**Remotely operated underwater vehicle for minehunting**

**Who needs it**
- An integrator is fitting one navy's twelve minehunters. Each gets two vehicles.
- From the ship, the pilot sends the vehicle to a sonar contact, inspects it by sonar and camera, sets down an inert practice payload beside it and brings the vehicle back.

**Volume and cost**
- Six a year for six years, spares included.
- Works cost: €300,000 at most. Product-specific tooling: €30,000 in all.
- The maker is a plate-working and machine shop. It has no boring mill: large bores go to a jobbing shop, and each trip costs a week.

**Performance**
- Depth 200 m, IP68.
- Works up to 1,000 m from the ship.
- 6 knots. Missions last two hours, half an hour of it at full speed.
- Ready again six hours after recovery.
- Two payloads, each 350 mm across, 1,000 mm long and 120 kg in air, set down one at a time.
- Hovers within 5° of level before and after each release.
- Sea water of 1,007 to 1,025 kg/m³, adjusted on deck.

**Fit to the ship**
- Stowage: 4.3 m long, 1.7 m wide, 1.7 m high, payloads on.
- Mass: 1,600 kg at most, with payloads.
- Crane: 1.85 t, one hook, which needs an eye at least 45 mm wide.
- Deck supply: 120 V DC nominal, 150 V at most, 25 A.
- The line drum holds 1,000 m of line up to 8 mm thick.

**Safety and service**
- If power or the link fails, it comes up by itself.
- On deck, no blade may start and no payload may drop while people work on it.
- A line dragging along its side with 200 N must neither catch nor reach a propeller.
- Two fitters must be able to swap any wearing part on board within a day.

# The design

## What the sea and the ship ask

- **Pressure:** 1,025 × 9.81 × 200 = 2.0 MPa.
- **Drag at 6 knots (3.09 m/s):** I take 0.65 m² of frontal area and a coefficient of 0.35. ½ × 1,025 × 3.09² × 0.65 × 0.35 = 1.1 kN, or 3.4 kW. At half efficiency the motors must give 6.9 kW.
- **Payload in the sea:** with its strap it weighs about 123 kg and displaces about 79 litres, so 123 − 81 = 42 kg, or 412 N, leaves the vehicle at each release.

## Layout: where the weight leaves

| Choice | Taken | Rejected | Why it loses |
|---|---|---|---|
| Power | Battery on board | Feed down the line | The ship gives 120 V × 25 A = 3 kW; the propellers need 6.9 |
| Steering | Two side thrusters | One propeller and a rudder | A rudder has no force in the hover |
| Payloads | In tandem under the keel | One on each flank | Releasing one leaves 412 N × 0.525 m = 216 N·m, a roll of 14° |
| Trim | Two flooding tanks | Lift thruster alone | With both payloads gone it would have to hold 95 + 824 = 919 N; it gives about 320 |
| Cells | Lead-acid | Lithium | Dearer, and in this hull the 250 kg saved would come back as ballast |

The roll follows from a centre of gravity about 65 mm below the centre of buoyancy: 1,390 × 9.81 × 0.065 = 886 N·m times the sine of the angle. In tandem, a tank inside the hull can stand at each payload's end of the hull. It could never stand out beside a flank.

## A pressure hull with a hole through it

The hull is 700 mm across with a 12.7 mm wall. Hoop stress is 2.0 × 350 / 12.7 = 55 MPa. Without frames, the 2,140 mm between tail joint and bow would buckle at about 2.6 × 70,000 × (12.7/687)^2.5 / 3.1 = 2.7 MPa, too near the working pressure. Seven ring frames leave at most 530 mm free.

The lift thruster stands in a vertical tunnel with a grille over each mouth. Its 313 mm openings are paid for with a 15.9 mm tunnel wall and 25.4 mm doublers. It lies behind the battery, so that the battery can slide out through the bow in one piece.

The bow is closed by a flat 6061 bulkhead, 50.8 mm thick inside its pilot. A dome would be lighter, but the flat plate carries camera, sonar, penetrators and bow tank. Its plain bending stress is 1.24 × 2.0 × 310² / 50.8² = 92 MPa, roughly double at a hole. Because the plate dishes, the hull behind the bow ring thickens to 31.75 mm.

## Setting a payload down without bobbing up

The payload is landed first. With its hook still shut, an evacuated tank at that end floods: 44 litres aft, 25 at the bow. The latch opens only when the tank's gauge reads sea pressure. The worst state is the front payload gone: 95 + 412 − 251 = 256 N of lift, which the impeller holds down.

The hook's jaw is an arc of 28 mm radius about its pivot, so the load cannot turn it open and the actuator never lifts the payload. Friction of 0.3 at the jaw and 0.15 in the bushes gives an arm of 9.6 mm.

## Seven driven axes

| Axis | Needs | Has |
|---|---|---|
| Two propellers | 3.45 kW at 1,100 rpm = 30 N·m each; 34 with the line out | 36 N·m, direct drive; two 6205 bearings of 14 kN each for about 1.3 kN of thrust at standstill |
| Impeller | 12 × 256/320 = 9.6 N·m | 12 N·m |
| Tail planes | 10 kPa of wash × 0.20 m² × 25 mm = 50 N·m ahead; astern to be tested | Worm motor 13 N·m × 90/18 = 65, rated at 60; bushes at about 3 MPa |
| Two latches | (412 + 540 N from the buffers) × 9.6 mm = 9.1 N·m; 16.8 on deck | 15 N·m, 22 peak; hook rated 5 kN |
| Camera tilt | Under 0.1 N·m | 1.5 N·m |

The thrusters are filled with oil and have compensators, so their shaft seals see about 0.5 bar instead of 20. Each pod hangs on a pylon that passes through the tail and is welded inside and out.

## Pieces for six a year

| Family | Material | Process | What it asks of the shape |
|---|---|---|---|
| Cans, tunnel, doublers | 5083 plate | Rolled, welded | Plain cylinders |
| Joint, spigot and bow rings | 5083 plate | Rolled or plasma-cut, then bored | Stock left until the weldment is whole |
| Tail, tank and payload shells | 5083 for the tail, 5052 for the rest | Spun | Smooth arcs |
| Motor housings, cones, nozzles, lamp heads | 6061 | Turned | Round, reached from the ends |
| Pylons, keel pads, bulkhead | 6061 | Milled, routed | Flat faces |
| Frames, racks, trays, deck | 5083 for the hull's frames, 5052 for the rest | Laser, bent | Even thickness |
| Propellers, impeller | Stainless 316 | Investment-cast | Bore and keyway along one axis |
| Shafts, band, straps, hooks | Stainless 316 | Turned; laser and bent; milled | – |
| Hook bushes, shoes, plane sector | Phosphor bronze | Turned, milled, hobbed | – |
| Planes and their stubs | PA12 | Powder-sintered | No draft, no mould |
| Nose | ASA, 5 mm | Vacuum-formed | 1.2° of draft; sonar looks through it |

The €30,000 for tooling rules out dies for die castings and pressings. Spinning formers, the nose's forming tool and the patterns for three investment castings remain.

**Bought:** motors, bearings, seals, sonar, camera, lamps, battery, drives, valves, connectors and fasteners.

## Lines, cables and hoses

Ten 12 V, 105 Ah blocks give 120 V and 12.6 kWh. The line to the ship is 3 mm thick, a fibre in aramid that carries signals only. Power runs to starboard and signals to port, through two blind-mate sockets behind the battery sled. The pod cables, 16 mm thick, pass through 36 mm bores in the pylons. Three motor drives stand on plates welded to the hull, which the sea cools. DN 20 hoses flood the tanks.

Guard bars of 14 mm lead lines past the pods, and nets cover the nozzles, but for a ring 69 mm wide round the pod at each inlet and a hole 110 mm across behind each spinner. At 200 N in the middle of about 875 mm, a bar sees 43.8 N·m / 269 mm³ = 163 MPa, under 316's yield of about 205.

## Assembly and service

1. Weld the hull and have it bored; weld the tail and have it bored.
2. Fit the lifting band, motor drives and lift thruster.
3. Slide in the battery sled and lock it from the bow; close the bulkhead; add the nose.
4. Fit plane drive, pods and aft tank to the tail; plug in the pods; close the joint with 48 M8 screws.
5. Add ballast, racks and payloads.

The battery comes out through the bow without touching the stern.

## Check against the brief

The model that follows doesn't have six things that this table calls for: tanks of 5083, a line of over 1,020 m, a battery for each latch, pins for the hooks, nets that close the nozzles at both ends, and rods that lead a dragging line past. All six must be in it before release.

| Target | Verdict |
|---|---|
| Six a year | Not shown. Every process suits small lots, and boring hull and tail takes 6 × 2 = 12 weeks a year; the shop's hours have to be worked out |
| Cost, tooling | Not costed, which must be done before release. Lead-acid cells, rolled plate and the lack of pressing dies serve it |
| 200 m, IP68 | Strength met by estimate for the hull, **too thin a margin at the tanks**; to be tested. I estimate local peaks of 84 MPa at the tunnel and 85 at the bow seams. Annealed 5052 typically yields at 90, but only 65 is guaranteed. The hull's plate is therefore 5083, with at least 115 annealed: 115 / 85 = 1.35. It is harder to roll and spin. The tanks must follow: flooded at 200 m, the bow tank holds 2.0 MPa inside the hull, about 1.3 × 2.0 × 332 / (2 × 7.94) = 54 MPa at its knuckle. Its 5052 leaves only 65 / 54 = 1.2; 5083 gives 115 / 54 = 2.1 |
| 1,000 m, line up to 8 mm | Thickness met: 3 mm; the pull of 1,000 m of it is to be tested. At full depth √(1,000² + 200²) = 1,020 m must run out, so the line must be longer than planned |
| 6 knots, two hours | To be tested. My drag leaves out the line. At full length a 6 mm line could add a third (19 m² × 0.004 × 4.9 kPa = 0.37 kN) and ask (1.1 + 0.37) × 3.09 / 0.5 = 9.1 kW, and the motors give 2 × 4 = 8.0. At 3 mm it adds half of that, and asks (1.1 + 0.18) × 3.09 / 0.5 = 7.9 kW. That is only 1% under 8.0, on a guessed drag and without the rods called for below, so it needs larger motors unless the drag proves lower. With 2 mm² of aramid the line breaks at about 2 × 2,000 = 4,000 N, above the 2.6 kN that both propellers pull at standstill. Half an hour at 80 A takes 40 of 105 Ah, about 46 with the line out, and lead-acid gives less at high current; the other hour and a half has to be worked out |
| Six hours to ready | About five estimated (105 Ah / 25 A = 4.2, plus the taper); to be tested. Charging takes about 10 × 14.4 = 144 V, under the supply's 150 |
| Two 120 kg payloads | Met: 350 × 1,000 mm; each hook is rated for 5 kN and bears 123 × 9.81 = 1.2 kN |
| Within 5° | 3° estimated; to be tested |
| Water density | Five of six 4 kg plates come off on deck; about 4 kg of lift remains; to be tested |
| Stowage | Met: 3,865 × 1,500 × about 1,525 mm, of 4,300 × 1,700 × 1,700 |
| 1,600 kg | Met: 1,350 kg, about 1,390 with oil and harness |
| Crane and eye | Met: 1,390 of 1,850 kg; 52 mm eye for 45; at 1.85 t the band carries 9.1 kN / 608 mm² = 15 MPa a side on average, and 15 × (1 + 6 × 65/200) = 44 at the edge near the eye, under 205 |
| Comes up by itself | **Missed while landing a payload.** With a tank flooded and the hook still shut, a stop leaves it on the bottom. Each latch needs a small battery of its own, armed by sea pressure, to open the hook if that happens. Its circuit has to be worked out: it must act past the dead arming relay, notice a half-flooded tank too, and never act on deck. No lanyard ties the rear payload to the vehicle, since one that holds to 150 N would beat 65 N of lift. Once the hook is open the vehicle has lift again, but in water of 1,007 kg/m³ only about 39 + 426 − 435 = 30 N with the rear payload gone, so whether it comes free is to be tested. Otherwise it floats, with about 7 kg of lift or more in water of 1,025 kg/m³ (least with the rear payload gone: 95 + 412 − 442 = 65 N) |
| Safe on deck | Met for the blades, and for the payloads once the pins exist, if the deck crew uses both: a pulled key plug cuts the drives, and a loose 6 mm pin locks each hook through holes in rack and hook. The key plug leaves the latches live, so each vehicle's deck kit must hold two such pins, with red flags |
| Dragging lines | **Missed at racks, lugs, planes and nozzles**, which may still catch a line; the bars should hold 200 N. Sloping rods must lead it past, ahead of the racks and lugs, and from the nozzles aft round the planes, which stand too close behind for a rod between; their shape has to be worked out and tested, and they add drag. The nets must be drawn in to the pods' cones and closed behind the spinners. Whether a slack bight of the 3 mm line can be sucked through the nets' 50 mm meshes is to be tested too |
| Service in a day | To be tested; the battery sled needs a hoist |

**Trade-offs and open points**
- There is no drop weight. After a leak the vehicle climbs under power; with over 7 kg of water in it and no power, it may stay down. This is open: it needs a drop weight, unless the buyer, still to be asked, rules the case out.
- The lift thruster's margin is thin: about 320 N against 256, and perhaps 296 if my mass count is off, so each vehicle must be weighed afloat and ballasted to 95 N of lift.
- The eye stands about 50 mm ahead of the centre of gravity, so the vehicle hangs a few degrees tail-down, and more once the front payload is gone.
- Stainless on aluminium relies on paint and five zinc anodes.

design.py (build123d, millimetres) builds the pieces and their assembly, and ends with product, the parts list, where each made piece names the folder of its shop programs. Its other words: bodies: what moves as one, the first standing still; joins: how the copies of a body hold; joints: a tree, each at 0 in the pose drawn; couples: gears, screws, belts and cables; followers: pushed along until they touch; cables: drawn only; order: each copy with the way it comes from, and how far; show: about six seconds of the product at work; stands: false if it is held, hung or bolted down; mounted: what a wall, door or bench holds; carries: the load of its use; yearly: how many are made in a year; spec: the ratings, loads, sizes and flows of such a product; drives: what moves each axis; tools: tool points with their payload; balances: it walks, flies, swims or balances. Part 1 of 6:

FILE: design.py
"""Minehunting vehicle. y runs forward from the tail face, x to starboard; heights are from the hull's axis."""
import math
from functools import cache
from types import SimpleNamespace

from build123d import *
from build123d.topology import SkipClean


# Stock sheet and plate
T1, T2, T3, T5, T6, T8, T10, T13, T16, T19, T25, T32, T38, T51 = 1.21, 1.9, 3.04, 4.76, 6.35, 7.94, 9.53, 12.7, 15.88, 19.05, 25.4, 31.75, 38.1, 50.8
GAP, SLIDE_GAP = 0.1, 0.35  # fit-up of a welded seam, and the room round a large spigot
PITCH = {3: 0.5, 4: 0.7, 5: 0.8, 6: 1, 8: 1.25, 10: 1.5, 12: 1.75, 16: 1.5, 30: 2, 36: 2}  # M16, M30 and M36 are fine threads
CLEAR = {3: 3.4, 4: 4.5, 5: 5.5, 6: 6.6, 8: 9, 10: 11, 12: 13.5}

HULL_R, WALL = 350, T13
BORE_R = HULL_R - WALL
TAIL_JOINT, CAN_SEAM, BOW, SEAM_CHAMFER = 1095, 1922, 3235, 1.5  # the bow's joint lies under the fender; welded seams are dressed flush
BOW_RING_T, COURSE_WALL, COURSE_LENGTH, COURSE_TAPER = 36, T32, 84, 30  # the bow ring and the thick course behind it
CAN_END = BOW - BOW_RING_T - COURSE_LENGTH
CONE_ANGLE, CONE_ARC, CONE_END = 27, 1230, 800
SPIGOT_IN, SPIGOT_OUT, SPIGOT_LAND, SPIGOT_BORE_R, SPIGOT_PLAY = 35, 103, 57, 314, 0.15
JOINT_RING, SCREW_LAND_R, SEAL_LAND_R, JOINT_LEAD_IN, JOINT_DOWEL = 120, 336, 332, 30, 9  # the tail's machined mouth
SHELL_END = TAIL_JOINT - JOINT_RING
BIG_CORD, BIG_GROOVE, BIG_DEPTH, SPIGOT_GROOVE, SPIGOT_DEPTH, SPIGOT_GROOVES = 7, 8.8, 5.4, 8, 5.7, (7, 22)  # O-rings of bow and tail joint
JOINT_SCREW_Y, JOINT_GROUPS, JOINT_SPREAD = TAIL_JOINT - 47, 16, 4.5
JOINT_ANGLES = [360 * k / JOINT_GROUPS + s * JOINT_SPREAD for k in range(JOINT_GROUPS) for s in (-1, 0, 1)]
FRAME_BORE_R, LEDGE_X, FRAME_NOTCH = 300, 130, 10
BOW_SEAL_R, BOW_BOLT_R, BOW_BOLTS = 310, 327, 24
TAIL_FRAME_Y, TAIL_FRAME_T, TAIL_FRAME_WIDTH, TAIL_FRAME_BAR = 370, T19, 40, -60
BOSS_D, BOSS_LENGTH, BOSS_PROUD, STUD = 36, 22, 2, 12
LARGE_BOSS_D, LARGE_STUD, FOOT_D, FOOT_HIGH = 50, 18, 30, 16
CHARGING, PURGE, MAIN_SWITCH = (15, 2930), (15, 3030), (32, 2930)  # angle below starboard and y
RESPONDER_LEAD, LATCH_LEADS = (-70, 470), [(70, 690), (70, 2720)]  # angle below starboard and y of the penetrators
PORT_Y, PORT_D, PORT_PROUD, CAP_D, CAP_HEIGHT = 780, 50, 3, 104, 28
TAIL_BOSS_D, TAIL_BOSS_LENGTH, TETHER_SPIGOT_D, TETHER_SCREW_R = 70, 32, 26, 25
TETHER_D, TETHER_LENGTH, KEY_PLUG_Z, NAME_PLATE_Z = 3, 185, -62, 64
LINE_LUG_YS, LINE_LUG_ANGLE = (900, 3000), -10

# Ballast and compensating tanks
BALLAST, BALLAST_SPAN, BALLAST_STACKS = (200, 180, 10), 100, ((945, 3), (2040, 3))  # lead plates under the keel; y and count of each stack
BRICK, BRICK_R, BRICK_ANGLES, BRICK_SCREW, BRICK_SEAT = (50, 200, 90), 215, (61, 119), (10, 80), 58  # two lead bricks on the tail frame
TANK_R, TANK_RING_BORE_R, TANK_RING_R, TANK_PORT_R, TANK_EAR_R, TANK_EARS, TANK_POST = 218, 205, 226, 240, 250, (-90, 30, 150), 175
AFT_TANK = SimpleNamespace(y=645, height=215, knuckle=190, wall=T6, service_y=740)  # 44 litres
BOW_TANK = SimpleNamespace(y=BOW + T38 - T51 - TANK_POST - T38 / 2, height=120, knuckle=78, wall=T8, service_y=2930)  # 25 litres
AFT_VALVE, BOW_VALVE, VALVE_OUTLET, ELBOW_RISE, SPOUT = (90, 810), (-140, -200), 62, 24, 42
BOW_VALVE_TURN, ELBOW_TURNS, VENT_TURNS = -25, (180, 170), (180, 180, 90, -90)  # each spout is set to point along its hose
TANK_VENTS, TANK_GAUGE, VENT_RISE, VENT_SPOUT, HOSE_TAIL, GAUGE_LENGTH = (-20, -35), 180, 18, 28, 40, 40  # angles below starboard of coupling and relief, and of the gauge

# Nose
NOSE_WALL, NOSE_GAP, NOSE_SKIRT, NOSE_LENGTH, NOSE_SHOULDER = 5, 0.5, 80, 325, 190
NOSE_DRAFT = 1.2  # of the formed skirt
NOSE_VENTS, NOSE_VENT_Z = [side * 90 + a for side in (-1, 1) for a in (-6, 0, 6)], 58  # air leaves at the top, water drains at the bottom
NOSE_ANGLES, NOSE_SCREW_Z, FENDER_HOLE = range(15, 360, 30), 28, 13
NOSE_PLAY, NOSE_WASHER = 1.8, (5.5, 16, 3)  # room a side for the forming's scatter and for frost; sponge washers centre the skirt in it
FENDER_Y, FENDER_WIDTH, FENDER_T = 3170, 105, 3
CAMERA_Z, CAMERA_R, CAMERA_BORE_R, CAMERA_LENGTH, CAMERA_OPENING = -125, 102, 72, 155, 250  # the glass lies behind the rim of the nose's opening
CAMERA_BOLT_R, CAMERA_SEAL_R, GLASS_R, GLASS_RIM_R, GLASS_RIM, GLASS_SCREW_R = 82, 94, 80, 88, 8, 95
TILT_X, TILT_RANGE = 32, 45
SHELF_Z, SHELF_REACH, SONAR_Y = 80, 150, 105
BOW_PORTS = [(-200, 40), (200, 40), (-200, -60), (200, -60)]  # x and height of two sonar leads, depth gauge and relief valve
BOW_ANODES = [(-190, -170), (190, -170)]
SOUNDER_Y, SOUNDER_ANGLE = 3115, 118
SOUNDER_FEET, SOUNDER_SEAT, SOUNDER_LEAD, COMPASS_AT = (8, -34), 12, (98, 3020), (-95, 200)

# Lifting band and guard bars
BAND_Y, BAND_WIDTH, LINER_T, BAND_GAP, BAND_EAR, BAND_BOLTS = 1825, 200, 3, 3, 34, (-65, 0, 65)
EYE_Y, EYE_WRAP, EYE_HIGH, EYE_R, EYE_D = BAND_Y + BAND_BOLTS[0], 35, 52, 64, 52  # the eye stands as near the centre of gravity as the band allows
GUARD_D, GUARD_BEND_R, GUARD_ANGLE, GUARD_END_Y, GUARD_CLAMP_Y = 14, 45, 12, 905, 922
GUARD_STUD_D, GUARD_STUD_HIGH, BAND_RIVET_Y, BAND_RIVET_ANGLE = 22, 20, -90, 6
GUARD_SCREW_X, GUARD_GAP, GUARD_CLAMP_HIGH = 14, 2, 18

# Fins
FIN_T, FIN_EDGE_R, FIN_CORNER_R = T19, 8, 40
FIN_TOP, FIN_TOP_Y, FIN_ROOT_Y, KEEL_Z, KEEL_Y = 697, 220, 665, -335, 330
FIN_HOLE, FIN_HOLE_D = (35, 655), 22
RESPONDER = SimpleNamespace(y=160, d=36, foot=530, length=215, clamp_z=644, clamp_high=84, clamp_wide=140, bolts=(34, 62), slot_z=462)
FLASHER = SimpleNamespace(y=52, d=46, foot=430, length=190, clamp_z=502, clamp_high=58, clamp_wide=94, bolts=(39,))

# Tail planes
PLANE_Z, CHORD, PLANE_T, PLANE_NOSE_R, PLANE_EDGE, PIVOT_Y = -57, 260, 54, 14, 3, 185
STUB_X, STUB_BLEND, STUB_SUNK, TIP_X, PLANE_GAP, PLANE_RANGE = 335, 16, 1.5, 725, 2, 25
STOCK_D, STOCK_END_D, STOCK_LENGTH, STOCK_STEP_X, STOCK_LEAD_IN, STOCK_PIN_XS = 31.95, 27.9, 980, 410, 8, (440, 475)  # the planes' cross shaft
TUBE_D, TUBE_BORE, TUBE_X, BUSH_D, BUSH_LENGTH, LIP_SEAL_D, LIP_SEAL, THRUST_WASHER = 48, 34, 100, 38, 25, 42, 7, 1.5
MODULE, BACKLASH, SECTOR_TEETH, PINION_TEETH, SECTOR_HALF, SECTOR_X, SECTOR_WIDTH, SECTOR_HUB, SECTOR_HUB_R = 2, 0.15, 90, 18, 32, 22, 16, 42, 26
PINION_Y = PIVOT_Y + MODULE * (SECTOR_TEETH + PINION_TEETH) / 2
SERVO_X, SERVO_BOLTS, SERVO_BEND_R, SERVO_WIDTH, SERVO_SHIM, STOP_R, STOP_D, STOP_ANGLE = -35, 26, 15, 170, T3, 76, 14, 28

# Thrusters: z runs from the housing's propeller end into the motor
POD = SimpleNamespace(r=113, length=375, bore=160, stator=(25, 160), rotor_d=98, web=170, nose=160, bolt_r=97, bolt=8, bolts=8, seat=45, wire_r=58)
LIFT = SimpleNamespace(r=70, length=250, bore=108, stator=(28, 128), rotor_d=64, web=138, nose=105, bolt_r=61, bolt=6, bolts=4, seat=35, wire_r=38)
SHAFT_D, ROTOR_SEAT_D, SLEEVE_D, SEAL_D, WATER_BUSH_D = 25, 30, 32, 48, 40
SEAL_Z, BEARING_Z, WEB_T, SPIGOT, RETAINER_R = 30, 80, 25, 22, 35  # seal and bearings are measured from the cone's tip
BEARING_6205, BEARING_6204, SEAT_FIT = (25, 52, 15, 33.6), (20, 47, 14, 28.6), 0.01  # k5 on the shaft, H7 in the housing
HUB_D, HUB_LENGTH, HUB_GAP, SPINNER_LENGTH, SPINNER_SEAT, LOCK_WASHER = 70, 80, 5, 40, 27, 2.2
KEY_WIDE, KEY_HIGH, KEY_LONG, KEY_DEEP, KEYWAY = 8, 7, 50, 4, 3.3  # DIN 6885 A 8 x 7 x 50
CORD, GROOVE, GROOVE_DEPTH = 3, 4, 2.35
PROPELLER = SimpleNamespace(d=334, blades=3, pitch=300, root=38, tip=29)
IMPELLER = SimpleNamespace(d=275, blades=4, pitch=160, root=32, tip=16)
BLADE_ROOT, BLADE_TAPER, BLADE_EDGE = 18, 0.09, 1.6  # thickness along the shaft: at the axis, its fall per mm of radius, and at the edges
POD_X, POD_Y, POD_Z, POD_FLAT = 550, 570, -68, 108.5
PYLON_NOSE, PYLON_TAIL, PYLON_T, PYLON_BOLT_YS, PYLON_CABLE_Y, PYLON_DOWEL_YS = 942, 620, 58, (756, 786, 862, 892), 824, (688, 720)
PYLON_SPAN, PYLON_SINK, PYLON_EDGE_R, PYLON_SEAL_R, PYLON_BORE = 136, 10, 5, 23, 36
PYLON_FACE_X = POD_X - POD_FLAT
COMPENSATOR_Z, COMPENSATOR_D, COMPENSATOR_LENGTH, FILLER_Z, BLEEDER_Z, PLUG_SEAT_D, PLUG_SINK, LAMP_LEAD_R = 300, 96, 90, 225, 44, 15, 6, 34
COVER_T, COVER_LEAD, COVER_COMPENSATOR, COVER_FILLER = 14, (-32, 0), (24, 0), (-8, 38)
NOZZLE_Y, NOZZLE_LENGTH, NOZZLE_R, NOZZLE_TAIL_R, THROAT_R, LIP_R = 272, 188, 197, 181, 170, 10
NET_CORD, NET_MESHES = 3, 26
DOME_ANGLES = range(0, 360, 60)
LAMP_RIM, DOME_SEAT, DOME_WALL, DOME_LENGTH, DOME_NOSE_R, DOME_SCREW_Z = 17, 28, 10, 218, 80, 8
DOME_DEPTH = 188  # the inside ends flat, where the boring bar's reach ends
DOME_STEP, DOME_LAND, DOME_LEAD_IN, DOME_GROOVE_Z = 2, 13, 30, 19  # the screws lie in a wider land than the O-ring
LAMP_BOLT_R, LAMP_D, LAMP_Z, LAMP_LENGTH, LAMP_SCREW_R = 90, 114, 30, 65, 65
TUNNEL_Y, TUNNEL_R, TUNNEL_WALL, LIFT_Z, DOUBLER_T, DOUBLER_ANGLE, DOUBLER_LENGTH = 1480, 156.5, T16, 20, T25, 90, 500
GRILLE, GRILLE_T, GRILLE_SLOT, GRILLE_BAR, GRILLE_CROSSBAR, GRILLE_SLOTS, GRILLE_SCREWS = 320, T6, 20, 3.5, 5, 12, 140
COLLAR_R, COLLAR_Z, COLLAR_LENGTH, COLLAR_LAND, COLLAR_RELIEF, COLLAR_BOLT_R, FLANGE_T, LIFT_PLUG_Z = 82, 50, 90, 25, 2, 76, 10, -270

# Racks and inert payloads
LOAD_R, LOAD_Z, LOAD_YS, LOAD_WALL = 175, -596, (95, 1995), T6
LOAD_LENGTH, LOAD_CAP, LOAD_STRAP_Z, LOAD_FULL, LOAD_END_R, LOAD_CAP_R, LOAD_NOSE_R = 1000, 50, 440, (260, 680), 79, 130, 45
LOAD_RECESS_R, LOAD_RECESS, LOAD_NOTCH, LOAD_FILLER_R, LOAD_SCREW_R = 54, 45, (40, 12), 70, 100
LOAD_SEAMS, LOAD_SEAM, DIMPLE_Z, DIMPLE_ANGLE, DIMPLE = (90, 830), (1.1, 0.8), 114, 20, (10, 1)
HANDLE_Z, HANDLE_D, HANDLE_WIDE, HANDLE_HIGH, HANDLE_SUNK, HANDLE_BEND_R = 930, 6, 50, 40, 9, 16
STRAP_WIDTH, STRAP_GAP, STRAP_EAR, STRAP_ANGLE = 40, 3, 22, 10
LUG_T, LUG_WRAP, LUG_PLAY, LUG_LIFT, HORN_DROP = T16, 30, 0.7, 1.5, 12
RACK_HALF, PAD_LENGTH, RACK_TOP, RACK_BOTTOM, RACK_BOLT_Y, RACK_BOLT_Z = 170, 70, -354, -392, 24, -378
BRACE_WIDTH, BRACE_ANGLE, BRACE_BEND_R, BRACE_ARM, BRACE_SCREW_Y, PAD_ANODE_Z = 50, 40, 15, 98, 12, -330
BUFFER_D, BUFFER_HIGH, BUFFER_PLATE, BUFFER_THREAD, BUFFER_ROOM, BUFFER_SCREW = 25, 15, 2, 6, 3, 25
BRACE_GAP = BUFFER_ROOM + BUFFER_HIGH - PITCH[8]  # each buffer is squeezed by one turn of its screw
HOOK_T, HOOK_Z, HOOK_PIN_D, HOOK_BUSH_D, HOOK_HUB_R, HOOK_SEAT_R, JAW_T, JAW_TIP, LATCH_RANGE, LATCH_SCREW_Y = T19, -372, 16, 20, 14, 28, 14, -109, 45, 27
SHOE_HIGH, SHOE_PIN_D, SHOE_PIN, SHOE_PIN_SPAN, SAFETY_PIN_AT, SAFETY_PIN_HOLE = 12, 5, 35, 8, (21, -13), 6.5
SHOE_Z, SHOE_LENGTH = HOOK_Z - HOOK_SEAT_R + SHOE_HIGH / 2, HOOK_T + 2 * (LUG_PLAY - GAP)
SHOULDER_Z = SHOE_Z - 8
PIN_FLAT, PIN_FLAT_LENGTH = 6.5, 15
DROP = 250  # how far a payload falls to be clear of its braces
AXIS_Z = -LOAD_Z + LOAD_R + T2

# Battery sled and electronics
BLOCK, BLOCKS, BLOCK_GAP, POLE_X, POLE_Y = (395, 110, 286), 5, 4.5, 165, 28  # 12 V 105 Ah front-terminal block; each size may stray by 2
BLOCK_STEP = BLOCK[1] + BLOCK_GAP
SLED_Y, TRAY_LENGTH, TRAY_WIDTH, TRAY_SIDE, TRAY_Z, TRAY_BEND_R = 1665, 596, BLOCK[0] + 2 * BLOCK_GAP, 120, -201, 6.5
SLED_FRONT = SLED_Y + 2 * TRAY_LENGTH
MAT_T, SPACER, TAPE = 3, (370, 90, 6), (20, 1)
BLOCK_TOP = TRAY_Z + T5 + MAT_T + BLOCK[2]
RAIL_LEG, RAIL_X, RAIL_Z = 38.1, TRAY_WIDTH / 2 + 2 * T5 + 1.5, TRAY_Z - TAPE[1] - T5
FRAME_YS = (1205, 1745, CAN_SEAM - T10 / 2, 2230, 2540, SLED_FRONT - T10, 3090)
DOCK_GAP, DOCK_X, DOCK_HIGH, DOCK_PIN, DOCK_PIN_D = 14, 160, 28, (100, -165), 12
DOCK_Y = SLED_Y - DOCK_GAP
RAIL_LENGTH = FRAME_YS[-1] + T10 - DOCK_Y
LOCK_X, LOCK_ZS, END_TOP, MOUNT_X, MOUNT_HIGH, HOLD_BAR, HOLD_PAD, HOLD_GAP = 150, (-160, -226), 130, 120, 15, (40, 10), 12, 8.5
DECK_Z, DECK_WIDTH = END_TOP + MOUNT_HIGH, 390
# Units on the deck: width, length, height and the x and y of each copy
UNITS = {
    "Dock plug": ((54, 70, 50), [(DOCK_X, 1712)]),
    "Signal plug": ((54, 70, 50), [(-DOCK_X, 1712)]),
    "Contactor": ((60, 70, 65), [(60, 1830)]),
    "Main fuse": ((60, 90, 35), [(60, 1990)]),
    "Converter": ((90, 140, 45), [(-125, 1930)]),
    "Safety relay": ((70, 90, 45), [(-30, 2130), (-30, 1930), (-125, 2130)]),  # stop, key, arming
    "Charge relay": ((60, 70, 45), [(125, 2130)]),
    "Hydrogen sensor": ((40, 50, 70), [(55, 2270)]),
    "Computer": ((100, 120, 60), [(95, 2420)]),
    "Fibre multiplexer": ((90, 130, 40), [(-130, 2680)]),
    "Sonar processor": ((100, 170, 60), [(-10, 2700)]),
    "Service disconnect": ((60, 70, 55), [(85, 2790)]),
}
RECOMBINER, RECOMBINERS = (60, 90), [(-30, 1730), (10, 2540)]
# Units on the hull's wall: their size, and the angle below starboard of each copy
WALL_UNITS = {"Motor drive": ((100, 200, 65), (160, -160, 20)), "Bus block": ((100, 200, 45), (-20,))}
COLD_PLATE, COLD_Y, COMPASS = (120, 250), 1347, (50, 50, 60)
DRIVE_SOCKET_D, DRIVE_PLUG_D, DRIVE_PLUG_LENGTH = 23, 28, 55  # M23 x 1 circular connector
BOARD, BOARD_AT, BOARD_HOLES, BOARD_LIFT = (140, 180, 1.6), (-110, 2410), (130, 170), 10
LEAK_YS = (930, 1168, 1830, 3060)  # one probe in the tail, one on each side of the tunnel and one in the bow
BOARD_PLUGS = {"supply": (-46, -72), "planes": (-12, -72), "rear latch": (34, -72), "port lamp": (-46, 72), "starboard lamp": (-18, 72), "contactor": (14, 72), "leak": (42, 72),
               "front latch": (56, -26), "tilt": (56, 18), "link": (56, 46), "drive relay": (-26, -24), "latch relay": (56, -56)}


# ---------------------------------------------------------------- helpers
DOWN, UP = (Align.CENTER, Align.CENTER, Align.MAX), (Align.CENTER, Align.CENTER, Align.MIN)


def sin(a): return math.sin(math.radians(a))
def cos(a): return math.cos(math.radians(a))
def tan(a): return math.tan(math.radians(a))
def polar(r, a): return (r * cos(a), r * sin(a))


def outline(*points, plane=Plane.XY):
    """A closed sketch through (u, v) points; (u, v, radius) arrives on an arc, clockwise if the radius is positive."""
    with BuildSketch(plane) as sketch:
        with BuildLine():
            pairs = zip(points, points[1:] + points[:1])
            add([RadiusArc(a[:2], b[:2], b[2], mode=Mode.PRIVATE) if len(b) > 2 else Edge.make_line(a[:2], b[:2]) for a, b in pairs])
        make_face()
    return sketch.sketch


def turn(*points):
    """Revolves an outline of (radius, z) points about Z."""
    revolve(outline(*points, plane=Plane.XZ), Axis.Z)


def groove(r, z, width=GROOVE, depth=GROOVE_DEPTH):
    """Points of an O-ring groove that starts at z in the radius r, in rising z."""
    return [(r, z), (r - depth, z), (r - depth, z + width), (r, z + width)]


def hole(d, depth):
    """A hole down from each current location."""
    Cylinder(d / 2, depth, align=DOWN, mode=Mode.SUBTRACT)


def tapped(d, depth):
    """A blind metric thread, its tap drill three pitches deeper."""
    hole(d, depth)
    hole(round(d - PITCH[d], 1), depth + 3 * PITCH[d])


def countersunk(d, depth):
    """Clearance hole with the seat of an ISO 10642 head."""
    hole(CLEAR[d], depth)
    with Locations((0, 0, 1)):
        Cone(d / 2, 1.12 * d + 1, 0.62 * d + 1, align=DOWN, mode=Mode.SUBTRACT)


def circle_of(count, r, z, first=0.0, flip=False):
    """Places on a bolt circle, looking up or down Z."""
    return [Rot(0, 0, first + 360 * k / count) * Pos(r, 0, z) * Rot(180 * flip, 0, 0) for k in range(count)]


def radial(angle, r, z):
    """A place on a cylinder about Z, looking outward."""
    return Rot(0, 0, angle) * Pos(r, 0, z) * Rot(0, 90, 0)


def along(y, x=0.0, z=0.0):
    """A piece's Z along the hull, its X to starboard and its Y downward."""
    return Pos(x, y, AXIS_Z + z) * Rot(-90, 0, 0)


def across(x, y=0.0, z=0.0):
    """A piece's Z to starboard, its X forward and its Y upward."""
    return Plane((x, y, AXIS_Z + z), x_dir=(0, 1, 0), z_dir=(1, 0, 0)).location


def level(x, y, z):
    return Pos(x, y, AXIS_Z + z)


FLIP = Rot(180, 0, 0)


def strip_places(t, path):
    """Where each part of a bent strip starts, on its underside. A path lists flat lengths and (angle, inner radius) bends."""
    places = [Location()]
    for part in path:
        if isinstance(part, tuple):
            arm = part[1] + t if part[0] > 0 else -part[1]
            places.append(places[-1] * Pos(0, 0, arm) * Rot(0, -part[0], 0) * Pos(0, 0, -arm))
        else:
            places.append(places[-1] * Pos(part, 0, 0))
    return places


def bend_strip(t, width, path, start=Location()):
    """Sheet that runs along X from start and is folded about Y."""
    places = [start * place for place in strip_places(t, path)]
    at = lambda place, z: ((p := (place * Pos(0, 0, z)).position).X, p.Z)
    with BuildSketch(Plane.XZ) as section:
        with BuildLine():
            for part, a, b in zip(path, places, places[1:]):
                for z in (0, t):
                    if isinstance(part, tuple):
                        arm = part[1] + t if part[0] > 0 else -part[1]
                        middle = a * Pos(0, 0, arm) * Rot(0, -part[0] / 2, 0) * Pos(0, 0, -arm)
                        ThreePointArc(at(a, z), at(middle, z), at(b, z))
                    else:
                        Line(at(a, z), at(b, z))
            for place in (places[0], places[-1]):
                Line(at(place, 0), at(place, t))
        make_face()
    extrude(section.sketch, amount=width / 2, both=True)


def hoop(r, t, gap, ear):
    """Path and start of a clamping hoop about Y, its two ears towards -X."""
    bend, land, angle = 1.5 * t, 1.5 * t, 85.0
    for _ in range(20):
        angle = math.degrees(math.acos((bend + t + land * sin(angle) + gap / 2) / (r + bend + t)))
    start = Pos(-ear - (r + bend + t) * sin(angle) - land * cos(angle), 0, gap / 2)
    return [ear, (angle, bend), land, (-180 - 2 * angle, r), land, (angle, bend), ear], start


def hoop_block(r, t, start, ear, back):
    """Outline of a block that is welded to a hoop and its ear, so that the bolt pulls on the hoop itself; Y is the hoop's Z."""
    skin, x, y = r + t + GAP, start.position.X, start.position.Z + t
    on_hoop = lambda height: (-math.sqrt(skin ** 2 - height ** 2), height)
    return outline((x, y), (x + ear, y), on_hoop(y + 3 * t + 1), (*on_hoop(back), skin), (x, back))


def cone_r(y, inset=0.0):
    """Radius of the tail at y, on a surface that lies inset under its skin."""
    arc = CONE_ARC - inset
    knee = CONE_END - arc * sin(CONE_ANGLE)
    run = CONE_END - min(max(y, knee), CONE_END)
    return HULL_R - CONE_ARC + math.sqrt(arc ** 2 - run ** 2) - max(knee - y, 0) * tan(CONE_ANGLE)


def skirt_r(z, inset=0.0):
    """Radius of the nose's skirt, z ahead of the bow ring."""
    return HULL_R - inset - z * tan(NOSE_DRAFT)


def cone_line(y0, y1, inset=0.0):
    """The tail's profile from y0 forward to y1, as (radius, y) points."""
    knee = CONE_END - (CONE_ARC - inset) * sin(CONE_ANGLE)
    ys = [y0] + [y for y in (knee, CONE_END) if y0 < y < y1] + [y1]
    return [(cone_r(y, inset), y) + ((inset - CONE_ARC,) if k and knee < y <= CONE_END else ()) for k, y in enumerate(ys)]


def backward(points):
    """The same line of points and arcs, run the other way."""
    return [p[:2] + ((-q[2],) if q and len(q) > 2 else ()) for p, q in zip(points[::-1], [None] + points[:0:-1])]


def swapped(points, sign=1):
    """(radius, y) points as (y, height), above or below the axis."""
    return [(p[1], sign * p[0]) + ((-sign * p[2],) if len(p) > 2 else ()) for p in points]


def cap_line(r, z0, z1, side, tip, flat, inset=0.0):
    """Two blending arcs, side then tip, from the radius r at z0 to a small flat near z1."""
    dr, dz = r - side, z0 - (z1 - tip)
    sign, span = math.copysign(1, side - tip), math.hypot(dr, dz)
    joint = (-sign * dr / span * (tip - inset), z1 - tip - sign * dz / span * (tip - inset))
    return [(r - inset, z0), (*joint, inset - side), (flat, z1 - tip + math.sqrt((tip - inset) ** 2 - flat ** 2), inset - tip)]


def arc_through(dr, dz):
    """Radius of the arc that leaves a cylinder smoothly and falls dr over dz."""
    return (dr ** 2 + dz ** 2) / (2 * dr)


def hull_body(inset=0.0, over=20):
    """The solid tail, run on past both its ends."""
    with BuildPart() as body:
        revolve(outline((0, -over), *cone_line(-over, TAIL_JOINT + over, inset), (0, TAIL_JOINT + over)), Axis.Y)
    return body.part


def gear_line(teeth, first, last):
    """Involute teeth number first to last, counter-clockwise, with tooth 0 on X."""
    pitch_r = MODULE * teeth / 2
    base, root, tip = pitch_r * cos(20), pitch_r - 1.25 * MODULE, pitch_r + MODULE
    involute = lambda r: math.degrees(math.tan(a := math.acos(min(base / r, 1))) - a)
    half = lambda r: 90 / teeth - math.degrees(BACKLASH / 2 / pitch_r) + involute(pitch_r) - involute(r)
    low = max(base, root)
    radii = ([root] if low > root else []) + [low + (tip - low) * k / 4 for k in range(5)]
    return [polar(r, 360 * n / teeth + side * half(r)) for n in range(first, last + 1) for side in (-1, 1) for r in radii[::-side]]


# ---------------------------------------------------------------- pressure hull
def on_skin(angle, y):
    """A place on the hull's skin, looking outward."""
    return radial(angle, cone_r(y), y) * Rot(0, math.degrees(math.asin(max(CONE_END - y, 0) / CONE_ARC)), 0)


HULL_BOSSES = [on_skin(*place) for place in (RESPONDER_LEAD, *LATCH_LEADS, SOUNDER_LEAD)]
LARGE_BOSSES = [on_skin(*place) for place in (AFT_VALVE, CHARGING, PURGE)]
SERVICE_BOSSES = [on_skin(a, tank.service_y) for tank in (AFT_TANK, BOW_TANK) for a in TANK_VENTS] + [on_skin(*MAIN_SWITCH)]
GRILLE_ARC = math.radians(HULL_R + GRILLE_T / 2)  # mm of the grille's flat to a degree
GRILLE_HOLES = [radial(-90 + i * GRILLE_SCREWS / GRILLE_ARC, HULL_R, j * GRILLE_SCREWS) for i in (-1, 1) for j in (-1, 1)]


def make_tail_shell():
    """Spun in one piece, and butt-welded to the joint ring. The pylons are let in through two windows of their own section."""
    with BuildPart() as part:
        turn((TAIL_BOSS_D / 2, 0), *cone_line(0, SHELL_END), *backward(cone_line(WALL, SHELL_END, WALL)), (TAIL_BOSS_D / 2, WALL))
        with Locations(LARGE_BOSSES[0] * Pos(0, 0, 5)):
            hole(LARGE_BOSS_D, 3 * WALL)
        with Locations(radial(-90, HULL_R + 5, PORT_Y)):
            hole(PORT_D, 3 * WALL)
        with Locations(*[place * Pos(0, 0, 5) for place in HULL_BOSSES[:2] + SERVICE_BOSSES[:2]]):
            hole(BOSS_D, 3 * WALL)
        with Locations(Pos(0, -KEY_PLUG_Z, 0) * FLIP):
            hole(16, WALL)
        for side in (-1, 1):
            with Locations(Pos(side * HULL_R, -PLANE_Z, PIVOT_Y) * Rot(0, 90 * side, 0)):
                hole(TUBE_D, HULL_R - TUBE_X)
            window = Plane((side * PYLON_FACE_X, -POD_Z, PYLON_CABLE_Y), x_dir=(0, 0, 1), z_dir=(side, 0, 0)) * pylon_section(GAP)
            extrude(window, amount=PYLON_SPAN, dir=(-side, 0, 0), mode=Mode.SUBTRACT)
    return part.part


JOINT_BORE = SPIGOT_OUT + 3
JOINT_CONE = (SCREW_LAND_R - SEAL_LAND_R) / tan(JOINT_LEAD_IN)


def make_joint_ring():
    """The tail's mouth, bored after welding; z = 0 is its face. The screws lie in a wider land than the seals, so that no O-ring touches a hole."""
    land = -SPIGOT_LAND - 1
    with BuildPart() as part:
        turn((HULL_R - T25, -JOINT_RING), (HULL_R, -JOINT_RING), (HULL_R, -SEAM_CHAMFER), (HULL_R - SEAM_CHAMFER, 0), (SCREW_LAND_R + 1, 0), (SCREW_LAND_R, -1), (SCREW_LAND_R, land),
             (SEAL_LAND_R, land - JOINT_CONE), (SEAL_LAND_R, -JOINT_BORE), (HULL_R - T25, -JOINT_BORE))
        with Locations(*[radial(a, HULL_R, JOINT_SCREW_Y - TAIL_JOINT) for a in JOINT_ANGLES]):
            countersunk(8, T25)
        with Locations((0, HULL_R - 8, 0)):
            Box(8.2, 40, JOINT_DOWEL + 5, align=DOWN, mode=Mode.SUBTRACT)
    return part.part


def make_aft_can():
    with BuildPart() as part:
        turn((BORE_R, 0), (HULL_R, 0), (HULL_R, CAN_SEAM - TAIL_JOINT), (BORE_R, CAN_SEAM - TAIL_JOINT))
        with Locations(Pos(0, 0, TUNNEL_Y - TAIL_JOINT) * Rot(90, 0, 0)):
            Cylinder(TUNNEL_R + GAP, 3 * HULL_R, mode=Mode.SUBTRACT)
        with Locations(*[Pos(0, 0, TUNNEL_Y - TAIL_JOINT) * Rot(0, 0, a) * place for a in (0, 180) for place in GRILLE_HOLES]):
            tapped(5, 7)
    return part.part


def grille_slots():
    """Each slot in the grille's flat: from and to across the hull, from and to along it."""
    step, slots = GRILLE_SLOT + GRILLE_BAR, []
    for k in range(GRILLE_SLOTS):
        middle = (k - (GRILLE_SLOTS - 1) / 2) * step
        end = round(math.sqrt((TUNNEL_R - TUNNEL_WALL) ** 2 - middle ** 2))
        slots += [(middle - GRILLE_SLOT / 2, middle + GRILLE_SLOT / 2, *sorted((side * GRILLE_CROSSBAR / 2, side * end))) for side in (-1, 1)]
    return slots


def make_grille():
    """Keeps hands, slings and the tether out of the impeller, whose blades lie over 120 mm behind it. Its bars are thin and deep, to let the jet through"""
    def bent(u0, u1, z0, z1, over, mode):
        section = outline((HULL_R - over, z0), (HULL_R + GRILLE_T + over, z0), (HULL_R + GRILLE_T + over, z1), (HULL_R - over, z1), plane=Plane.XZ.rotated((0, 0, u0 / GRILLE_ARC - 90)))
        revolve(section, Axis.Z, (u1 - u0) / GRILLE_ARC, mode=mode)

    with BuildPart() as part:
        bent(-GRILLE / 2, GRILLE / 2, -GRILLE / 2, GRILLE / 2, 0, Mode.ADD)
        for slot in grille_slots():
            bent(*slot, 1, Mode.SUBTRACT)
        with Locations(*[place * Pos(0, 0, GRILLE_T + 1) for place in GRILLE_HOLES]):
            hole(CLEAR[5], GRILLE_T + 2)
    return part.part


def make_tunnel_doubler():
    """Lines the hull round each mouth of the tunnel, and makes up for the opening at 200 m depth"""
    r, half = BORE_R - GAP, DOUBLER_ANGLE / 2
    with BuildPart() as part:
        extrude(outline(polar(r, -90 - half), (*polar(r, half - 90), -r), polar(r - DOUBLER_T, half - 90), (*polar(r - DOUBLER_T, -90 - half), r - DOUBLER_T)), amount=DOUBLER_LENGTH / 2, both=True)
        Cylinder(TUNNEL_R + GAP, 3 * HULL_R, rotation=(90, 0, 0), mode=Mode.SUBTRACT)
    return part.part


def make_forward_can():
    with BuildPart() as part:
        turn((BORE_R, 0), (HULL_R, 0), (HULL_R, CAN_END - CAN_SEAM), (BORE_R, CAN_END - CAN_SEAM))
        for d, places in ((BOSS_D, HULL_BOSSES[2:] + SERVICE_BOSSES[2:]), (LARGE_BOSS_D, LARGE_BOSSES[1:])):
            with Locations(*[Pos(0, 0, -CAN_SEAM) * place * Pos(0, 0, 5) for place in places]):
                hole(d, 3 * WALL)
    return part.part


def make_bow_course():
    """Takes the moment of the dishing bulkhead, so that both its seams stay under 90 MPa at 200 m depth"""
    r = HULL_R - COURSE_WALL
    with BuildPart() as part:
        turn((BORE_R, 0), (HULL_R, 0), (HULL_R, COURSE_LENGTH), (r, COURSE_LENGTH), (r, (BORE_R - r) / tan(COURSE_TAPER)))
    return part.part


def make_spigot_ring():
    """Welded into the hull and then machined. Its wide land centres the tail before the two O-rings on its narrow land enter."""
    length, step, wide, narrow = SPIGOT_OUT + SPIGOT_IN, SPIGOT_OUT - SPIGOT_LAND, SCREW_LAND_R - SPIGOT_PLAY, SEAL_LAND_R - SPIGOT_PLAY
    with BuildPart() as part:
        turn((SPIGOT_BORE_R, 0), (narrow - 2, 0), (narrow, 2), *[p for z in SPIGOT_GROOVES for p in groove(narrow, z, SPIGOT_GROOVE, SPIGOT_DEPTH)], (narrow, step), (wide - 1, step), (wide, step + 1),
             (wide, SPIGOT_OUT), (BORE_R - GAP, SPIGOT_OUT), (BORE_R - GAP, length), (SPIGOT_BORE_R, length))
        with Locations(*[radial(a, wide, JOINT_SCREW_Y - TAIL_JOINT + SPIGOT_OUT) for a in JOINT_ANGLES]):
            tapped(8, 13)
        with Locations(radial(90, wide, SPIGOT_OUT - JOINT_DOWEL)):
            hole(8, 14)
    return part.part


def make_frame():
    """Ring frame with two ledges for the battery rails, and notches that let bilge water pass below and gas above."""
    with BuildPart() as part:
        with BuildSketch():
            Circle(BORE_R - GAP)
            with Locations((0, BORE_R), (0, -BORE_R)):
                Circle(FRAME_NOTCH, mode=Mode.SUBTRACT)
            with BuildSketch(mode=Mode.SUBTRACT) as window:
                Circle(FRAME_BORE_R)
                with Locations((LEDGE_X + 100, 100 - RAIL_Z), (-LEDGE_X - 100, 100 - RAIL_Z)):
                    RectangleRounded(200, 200, 8, mode=Mode.SUBTRACT)
                fillet([v for v in window.vertices() if math.hypot(v.X, v.Y) > FRAME_BORE_R - 1 and v.Y > 1], 5)
        extrude(amount=T10)
        with Locations(*[(side * LOCK_X, -LOCK_ZS[1], T10) for side in (-1, 1)]):
            hole(8, T10)
    return part.part


def make_bow_ring():
    """Its face, bore and groove are cut after welding."""
    with BuildPart() as part:
        inner, outer = BOW_SEAL_R - BIG_GROOVE / 2, BOW_SEAL_R + BIG_GROOVE / 2
        turn((FRAME_BORE_R, -BOW_RING_T), (HULL_R, -BOW_RING_T), (HULL_R, 0), (outer, 0), (outer, -BIG_DEPTH), (inner, -BIG_DEPTH), (inner, 0), (FRAME_BORE_R, 0))
        with Locations(*circle_of(BOW_BOLTS, BOW_BOLT_R, 0, 180 / BOW_BOLTS)):
            tapped(10, 21)
    return part.part


SHELF_SCREWS = [(x, -SHELF_Z - 50) for x in (-130, 0, 130)]
TILT_SCREWS = [(-5, -CAMERA_Z + y) for y in (-13, 13)]
CAMERA_LEAD = (-45, -CAMERA_Z)
COMPASS_SEAT = Pos(COMPASS_AT[0], -COMPASS_AT[1], T38 - T51) * FLIP
VALVE_SEAT = Pos(BOW_VALVE[0], -BOW_VALVE[1], T38 - T51) * FLIP
POST_SEATS = [Pos(*polar(TANK_EAR_R, a), T38 - T51) * FLIP for a in TANK_EARS]


def unit_feet(size):
    """The two screws of an electrical unit, at opposite corners."""
    return [(side * (size[0] / 2 - 8), side * (size[1] / 2 + 8)) for side in (-1, 1)]


RIM_R = round(skirt_r(T38, NOSE_WALL) - NOSE_PLAY, 1)


def make_bulkhead():
    """Closes the bow, on a pilot in the bow ring. The rim carries the nose; the front face the camera, the sonar and the penetrators; the back the bow tank and the compass."""
    with BuildPart() as part:
        turn((0, T38 - T51), (FRAME_BORE_R - SLIDE_GAP, T38 - T51), (FRAME_BORE_R - SLIDE_GAP, 0), (RIM_R, 0), (RIM_R, T38), (0, T38))
        with BuildSketch(Plane.XY.offset(T38)):
            with Locations((0, -CAMERA_Z)):
                Circle(CAMERA_SEAL_R + GROOVE / 2)
                Circle(CAMERA_SEAL_R - GROOVE / 2, mode=Mode.SUBTRACT)
        extrude(amount=-GROOVE_DEPTH, mode=Mode.SUBTRACT)
        with Locations(*circle_of(BOW_BOLTS, BOW_BOLT_R, T38, 180 / BOW_BOLTS)):
            hole(CLEAR[10], T38)
        with Locations(*[Pos(0, -CAMERA_Z, 0) * p for p in circle_of(6, CAMERA_BOLT_R, T38)]):
            hole(CLEAR[6], T51)
        with Locations((*CAMERA_LEAD, T38), *[(x, -z, T38) for x, z in BOW_PORTS]):
            hole(16, 14)
            hole(14.5, T51)
        with Locations(VALVE_SEAT):
            hole(30, LARGE_STUD + 3)
            hole(28, T51)
        with Locations(*POST_SEATS):
            tapped(16, 21)
        with Locations(*[COMPASS_SEAT * Pos(*p) for p in unit_feet(COMPASS)]):
            tapped(4, 8)
        with Locations(*[(*p, T38) for p in SHELF_SCREWS], *[(x, -z, T38) for x, z in BOW_ANODES]):
            tapped(8, 16)
        with Locations(*[(*p, T38) for p in TILT_SCREWS]):
            tapped(5, 12)
        with Locations(*[radial(a, RIM_R, NOSE_SCREW_Z) for a in NOSE_ANGLES]):
            tapped(5, 14)
    return part.part


SERVO_FOOT_SCREWS = [(x, -PLANE_Z + y) for x in (TAIL_FRAME_BAR - 16,) for y in (-50, 0, 50)]
BRICK_SEATS = [Rot(0, 0, a) * Pos(BRICK_R, 0, TAIL_FRAME_T) for a in BRICK_ANGLES]
BRICK_HOLES = [Pos(BRICK_SCREW[0], side * BRICK_SCREW[1]) for side in (-1, 1)]


def make_tail_frame():
    """Stiffens the cone; its straight bar carries the plane drive, and is thick enough to hold the pinion in mesh. Its ring carries the trim bricks."""
    r = cone_r(TAIL_FRAME_Y, WALL) - GAP
    with BuildPart() as part:
        with BuildSketch():
            Circle(r)
            with BuildSketch(mode=Mode.SUBTRACT) as window:
                Circle(r - TAIL_FRAME_WIDTH)
                with Locations((TAIL_FRAME_BAR - TAIL_FRAME_WIDTH / 2, 0)):
                    Rectangle(TAIL_FRAME_WIDTH, 2 * r, mode=Mode.SUBTRACT)
                fillet([v for v in window.vertices() if abs(v.Y) > 1], 12)
        extrude(amount=TAIL_FRAME_T)
        with Locations(*[(*p, TAIL_FRAME_T) for p in SERVO_FOOT_SCREWS], *[seat * place for seat in BRICK_SEATS for place in BRICK_HOLES]):
            hole(8, TAIL_FRAME_T)
    return part.part


def make_foot():
    """Welded on the unbroken skin, so that what is screwed to it can open no hole in the hull."""
    r = FOOT_D / 2
    with BuildPart() as part:
        turn((4, 0), (r, 0), (r, FOOT_HIGH - 1), (r - 1, FOOT_HIGH), (4, FOOT_HIGH))
    return part.part


def boss(d, thread):
    r = d / 2 - 0.1
    with BuildPart() as part:
        turn((thread / 2, 0), (r - 0.5, 0), (r, -0.5), (r, 1 - BOSS_LENGTH), (r - 1, -BOSS_LENGTH), (thread / 2, -BOSS_LENGTH))
    return part.part


def make_penetrator_boss(): return boss(BOSS_D, 16)
def make_large_boss(): return boss(LARGE_BOSS_D, 30)


PORT_BORE, PORT_BORE_DEPTH = 34, 14


def make_port_boss():
    r, bore = PORT_D / 2 - 0.1, PORT_BORE / 2
    with BuildPart() as part:
        turn((bore + 1, 0), (r - 0.5, 0), (r, -0.5), (r, -39), (r - 1, -40), (15, -40), (15, -PORT_BORE_DEPTH), (bore, -PORT_BORE_DEPTH), (bore, -2))
    return part.part


def make_port_cap():
    """Closes the port by which the hull is evacuated and the purging air leaves; M30 x 2, with two holes for a pin spanner."""
    with BuildPart() as part:
        turn((0, -34), (13.5, -34), (15, -32.5), (15, -17), (13.4, -17), (13.4, -13), (16.45, -13), (16.95, -12), *groove(16.95, -9), (16.95, 0), (CAP_D / 2, 0), (CAP_D / 2, 3),
             (26, 14, -70), (26, 17), (15, CAP_HEIGHT, -11), (0, CAP_HEIGHT))
        with Locations(*circle_of(2, 10, CAP_HEIGHT)):
            hole(4.5, 6)
    return part.part


def make_tail_boss():
    r, bore = TAIL_BOSS_D / 2 - 0.1, TETHER_SPIGOT_D / 2
    with BuildPart() as part:
        turn((bore + 1, 0), (r - 0.5, 0), (r, 0.5), (r, TAIL_BOSS_LENGTH - 1), (r - 1, TAIL_BOSS_LENGTH), (bore, TAIL_BOSS_LENGTH), (bore, 2))
        with Locations(*circle_of(4, TETHER_SCREW_R, 0, 45, True)):
            tapped(5, 12)
    return part.part


def make_tether_fitting():
    """The tether's strength member is potted into the wide bore, so that the fibre carries no load."""
    r, end = TETHER_SPIGOT_D / 2 - 0.03, -TETHER_LENGTH
    with BuildPart() as part:
        turn((5, end), (11.5, end), (12, end + 0.5), (12, -128), (17, -122), (17, -38), (20, -35), (20, -8), (30.5, -8), (31, -7.5), (31, 0),
             (r, 0), *groove(r, 10), (r, 22), (r - 1, 24), (7, 24), (7, -110), (4.25, -110), (4.25, end + 14), (5, end + 14))
        with Locations(*circle_of(4, TETHER_SCREW_R, 0, 45)):
            hole(CLEAR[5], 8)
    return part.part


def make_name_plate():
    with BuildPart() as part:
        with BuildSketch():
            RectangleRounded(50, 26, 3)
        extrude(amount=T1)
    return part.part


def make_line_lug():
    """Takes a steadying line while the crane lifts."""
    with BuildPart() as part:
        extrude(outline((-45, 0), (45, 0), (16, 38), (-16, 38, -20)), amount=T10, dir=(0, 0, 1))
        with Locations((0, 25, T10)):
            hole(20, T10)
    return part.part


# ---------------------------------------------------------------- compensating tanks
# A payload weighs 42 kg in the sea. It is landed on the bottom, and the evacuated tank at its end of the hull floods while the hook is still shut, in 10 to 20 seconds.
# The latch opens only when the tank's gauge reads the sea's pressure: until then the bottom bears the water taken in, and after it the vehicle is in trim.
def tank_line(tank, inset=0.0):
    crown = tank.knuckle + arc_through(tank.height - tank.knuckle, TANK_R - tank.knuckle)
    return cap_line(TANK_R, 0, tank.height, tank.knuckle, crown, 20, inset)


def tank_shell(tank):
    outer, inner = tank_line(tank), tank_line(tank, tank.wall)
    with BuildPart() as part:
        turn(*outer, (0, outer[-1][1]), (0, inner[-1][1]), *backward(inner))
    return part.part

def make_aft_tank_shell(): return tank_shell(AFT_TANK)
def make_bow_tank_shell(): return tank_shell(BOW_TANK)


def make_tank_ring():
    """Joins a tank's two shells. Y points down, to the port by which the tank floods and is blown empty; three small ports take the coupling's hose, the relief's hose and the gauge."""
    with BuildPart() as part:
        with BuildSketch() as sketch:
            Circle(TANK_RING_R)
            with PolarLocations(TANK_EAR_R - 20, len(TANK_EARS), TANK_EARS[0]):
                SlotCenterToCenter(40, 36)
            with Locations((0, TANK_PORT_R - 25)):
                RectangleRounded(60, 50, 6)
            with Locations(*[Rot(0, 0, a) * Pos(TANK_PORT_R - 25, 0) for a in (*TANK_VENTS, TANK_GAUGE)]):
                RectangleRounded(50, 36, 4)
            fillet([v for v in sketch.vertices() if abs(math.hypot(v.X, v.Y) - TANK_RING_R) < 0.01 and abs(v.Y) > 1], 9)
            Circle(TANK_RING_BORE_R, mode=Mode.SUBTRACT)
        extrude(amount=T38 / 2, both=True)
        with Locations(*circle_of(len(TANK_EARS), TANK_EAR_R, T38 / 2, TANK_EARS[0])):
            hole(CLEAR[10], T38)
        with Locations(radial(90, TANK_PORT_R, 0)):
            hole(30, LARGE_STUD + 3)
            hole(28, TANK_PORT_R - TANK_RING_BORE_R + 5)
        with Locations(*[radial(a, TANK_PORT_R, 0) for a in (*TANK_VENTS, TANK_GAUGE)]):
            hole(16, STUD + 2)
            hole(14.5, TANK_PORT_R - TANK_RING_BORE_R + 5)
    return part.part


TANK_LUG_Y = AFT_TANK.y - T38 / 2 - T10


def make_tank_lug():
    """X is the radius."""
    r = cone_r(TANK_LUG_Y, WALL) - GAP
    with BuildPart() as part:
        extrude(outline((TANK_EAR_R - 18, -18), polar(r, -9), (*polar(r, 9), -r), (TANK_EAR_R - 18, 18)), amount=T10, dir=(0, 0, 1))
        with Locations((TANK_EAR_R, 0, T10)):
            hole(10, T10)
    return part.part


POST_STUD = 18


def make_tank_post():
    with BuildPart() as part:
        turn((0, -POST_STUD), (7, -POST_STUD), (8, 1 - POST_STUD), (8, -4), (6.8, -4), (6.8, 0), (15.5, 0), (16, 0.5), (16, TANK_POST - 0.5), (15.5, TANK_POST), (0, TANK_POST))
        with Locations((0, 0, TANK_POST)):
            tapped(10, 20)
        with Locations(radial(90, 17, 40)):
            hole(8, 34)  # for a tommy bar
    return part.part


# ---------------------------------------------------------------- lifting band and guard bars
BAND_R = HULL_R + LINER_T
BAND_PATH, BAND_START = hoop(BAND_R, T3, BAND_GAP, BAND_EAR)
BAND_BOLT_X, BAND_BLOCK = BAND_START.position.X + BAND_EAR - 10, 26
BAND_RIVETS = [Rot(0, a, 0) * Pos(0, BAND_RIVET_Y, BAND_R + T3) for a in (BAND_RIVET_ANGLE, 180 - BAND_RIVET_ANGLE)]


def make_band():
    with BuildPart() as part:
        bend_strip(T3, BAND_WIDTH, BAND_PATH, BAND_START)
        with Locations(*[(BAND_BOLT_X, y, BAND_GAP / 2 + T3) for y in BAND_BOLTS]):
            hole(CLEAR[10], BAND_GAP + 2 * T3)
        with Locations(*BAND_RIVETS):
            hole(4, 2 * T3)
    return part.part


def make_band_block():
    with BuildPart() as part:
        extrude(hoop_block(BAND_R, T3, BAND_START, BAND_EAR, BAND_BLOCK), amount=T19 / 2, both=True)
        with Locations(Pos(BAND_BOLT_X, BAND_BLOCK) * Rot(-90, 0, 0)):
            hole(CLEAR[10], BAND_BLOCK)
    return part.part


def make_band_liner():
    with BuildPart() as part:
        turn((HULL_R, 0), (BAND_R, 0), (BAND_R, BAND_WIDTH), (HULL_R, BAND_WIDTH))
    return part.part


def make_lifting_eye():
    """A yoke across the band, which leads the crane's 1.85 t into it along the tangent; Y is the height."""
    r = BAND_R + T3 + GAP
    foot, tip, shoulder = polar(r, 90 - EYE_WRAP), polar(r + 10, 90 - EYE_WRAP), (EYE_R * cos(45), r + EYE_HIGH + EYE_R * sin(45))
    with BuildPart() as part:
        extrude(outline((-foot[0], foot[1]), (*foot, r), tip, shoulder, (-shoulder[0], shoulder[1], -EYE_R), (-tip[0], tip[1])), amount=T10, dir=(0, 0, 1))
        with Locations((0, r + EYE_HIGH, T10)):
            hole(EYE_D, T10)
    return part.part


def guard_points(side):
    """Corners of a guard bar, from its stud on the band, round the lamp, to its end under the pod."""
    x, z = polar(BAND_R + T3 + GUARD_D / 2, -GUARD_ANGLE)
    under, aft = POD_Z - POD.r - GUARD_D / 2, BAND_Y + BAND_WIDTH / 2
    return [(side * x, -GUARD_STUD_D - GAP, z), (side * x, 20 - BAND_WIDTH, z), (side * (POD_X + 10), 1380 - aft, z), (side * POD_X, 1235 - aft, POD_Z - 35),
            (side * POD_X, 1100 - aft, under), (side * POD_X, GUARD_END_Y - aft, under)]


def guard_bar(side):
    with BuildPart() as part:
        with BuildLine() as line:
            FilletPolyline(*guard_points(side), radius=GUARD_BEND_R)
        with BuildSketch(Plane(guard_points(side)[0], z_dir=(0, -1, 0))):
            Circle(GUARD_D / 2)
        sweep(path=line.line)
    return part.part


def make_port_guard(): return guard_bar(-1)
def make_starboard_guard(): return guard_bar(1)


def make_guard_stud():
    """Caps a guard bar's front end, so that no line snags on it."""
    r = GUARD_STUD_D / 2
    with BuildPart() as part:
        turn((0, 0), (r, 0), (r, GUARD_STUD_HIGH - 6), (r - 6, GUARD_STUD_HIGH, -6), (0, GUARD_STUD_HIGH))
    return part.part


def make_guard_clamp():
    with BuildPart() as part:
        Box(2 * GUARD_SCREW_X + 14, 20, GUARD_CLAMP_HIGH, align=UP)
        Box(GUARD_D + 0.2, 20, GUARD_D - GUARD_GAP, align=UP, mode=Mode.SUBTRACT)
        with Locations((-GUARD_SCREW_X, 0, GUARD_CLAMP_HIGH), (GUARD_SCREW_X, 0, GUARD_CLAMP_HIGH)):
            hole(CLEAR[5], GUARD_CLAMP_HIGH)
    return part.part


# ---------------------------------------------------------------- fins
def fin_edge(upper):
    """The free edge of a fin, from inside the hull at the tail to inside the hull ahead, or on the lower fin to 40 past its front end."""
    with BuildLine() as line:
        if upper:
            slope = (FIN_TOP - cone_r(FIN_ROOT_Y)) / (FIN_ROOT_Y - FIN_TOP_Y)
            FilletPolyline((0, 60), (0, FIN_TOP), (FIN_TOP_Y, FIN_TOP), (FIN_ROOT_Y + 40, cone_r(FIN_ROOT_Y) - 40 * slope), radius=FIN_CORNER_R)
        else:
            FilletPolyline((0, -60), (0, KEEL_Z), (KEEL_Y + 40, KEEL_Z), radius=FIN_CORNER_R)
    return line.line
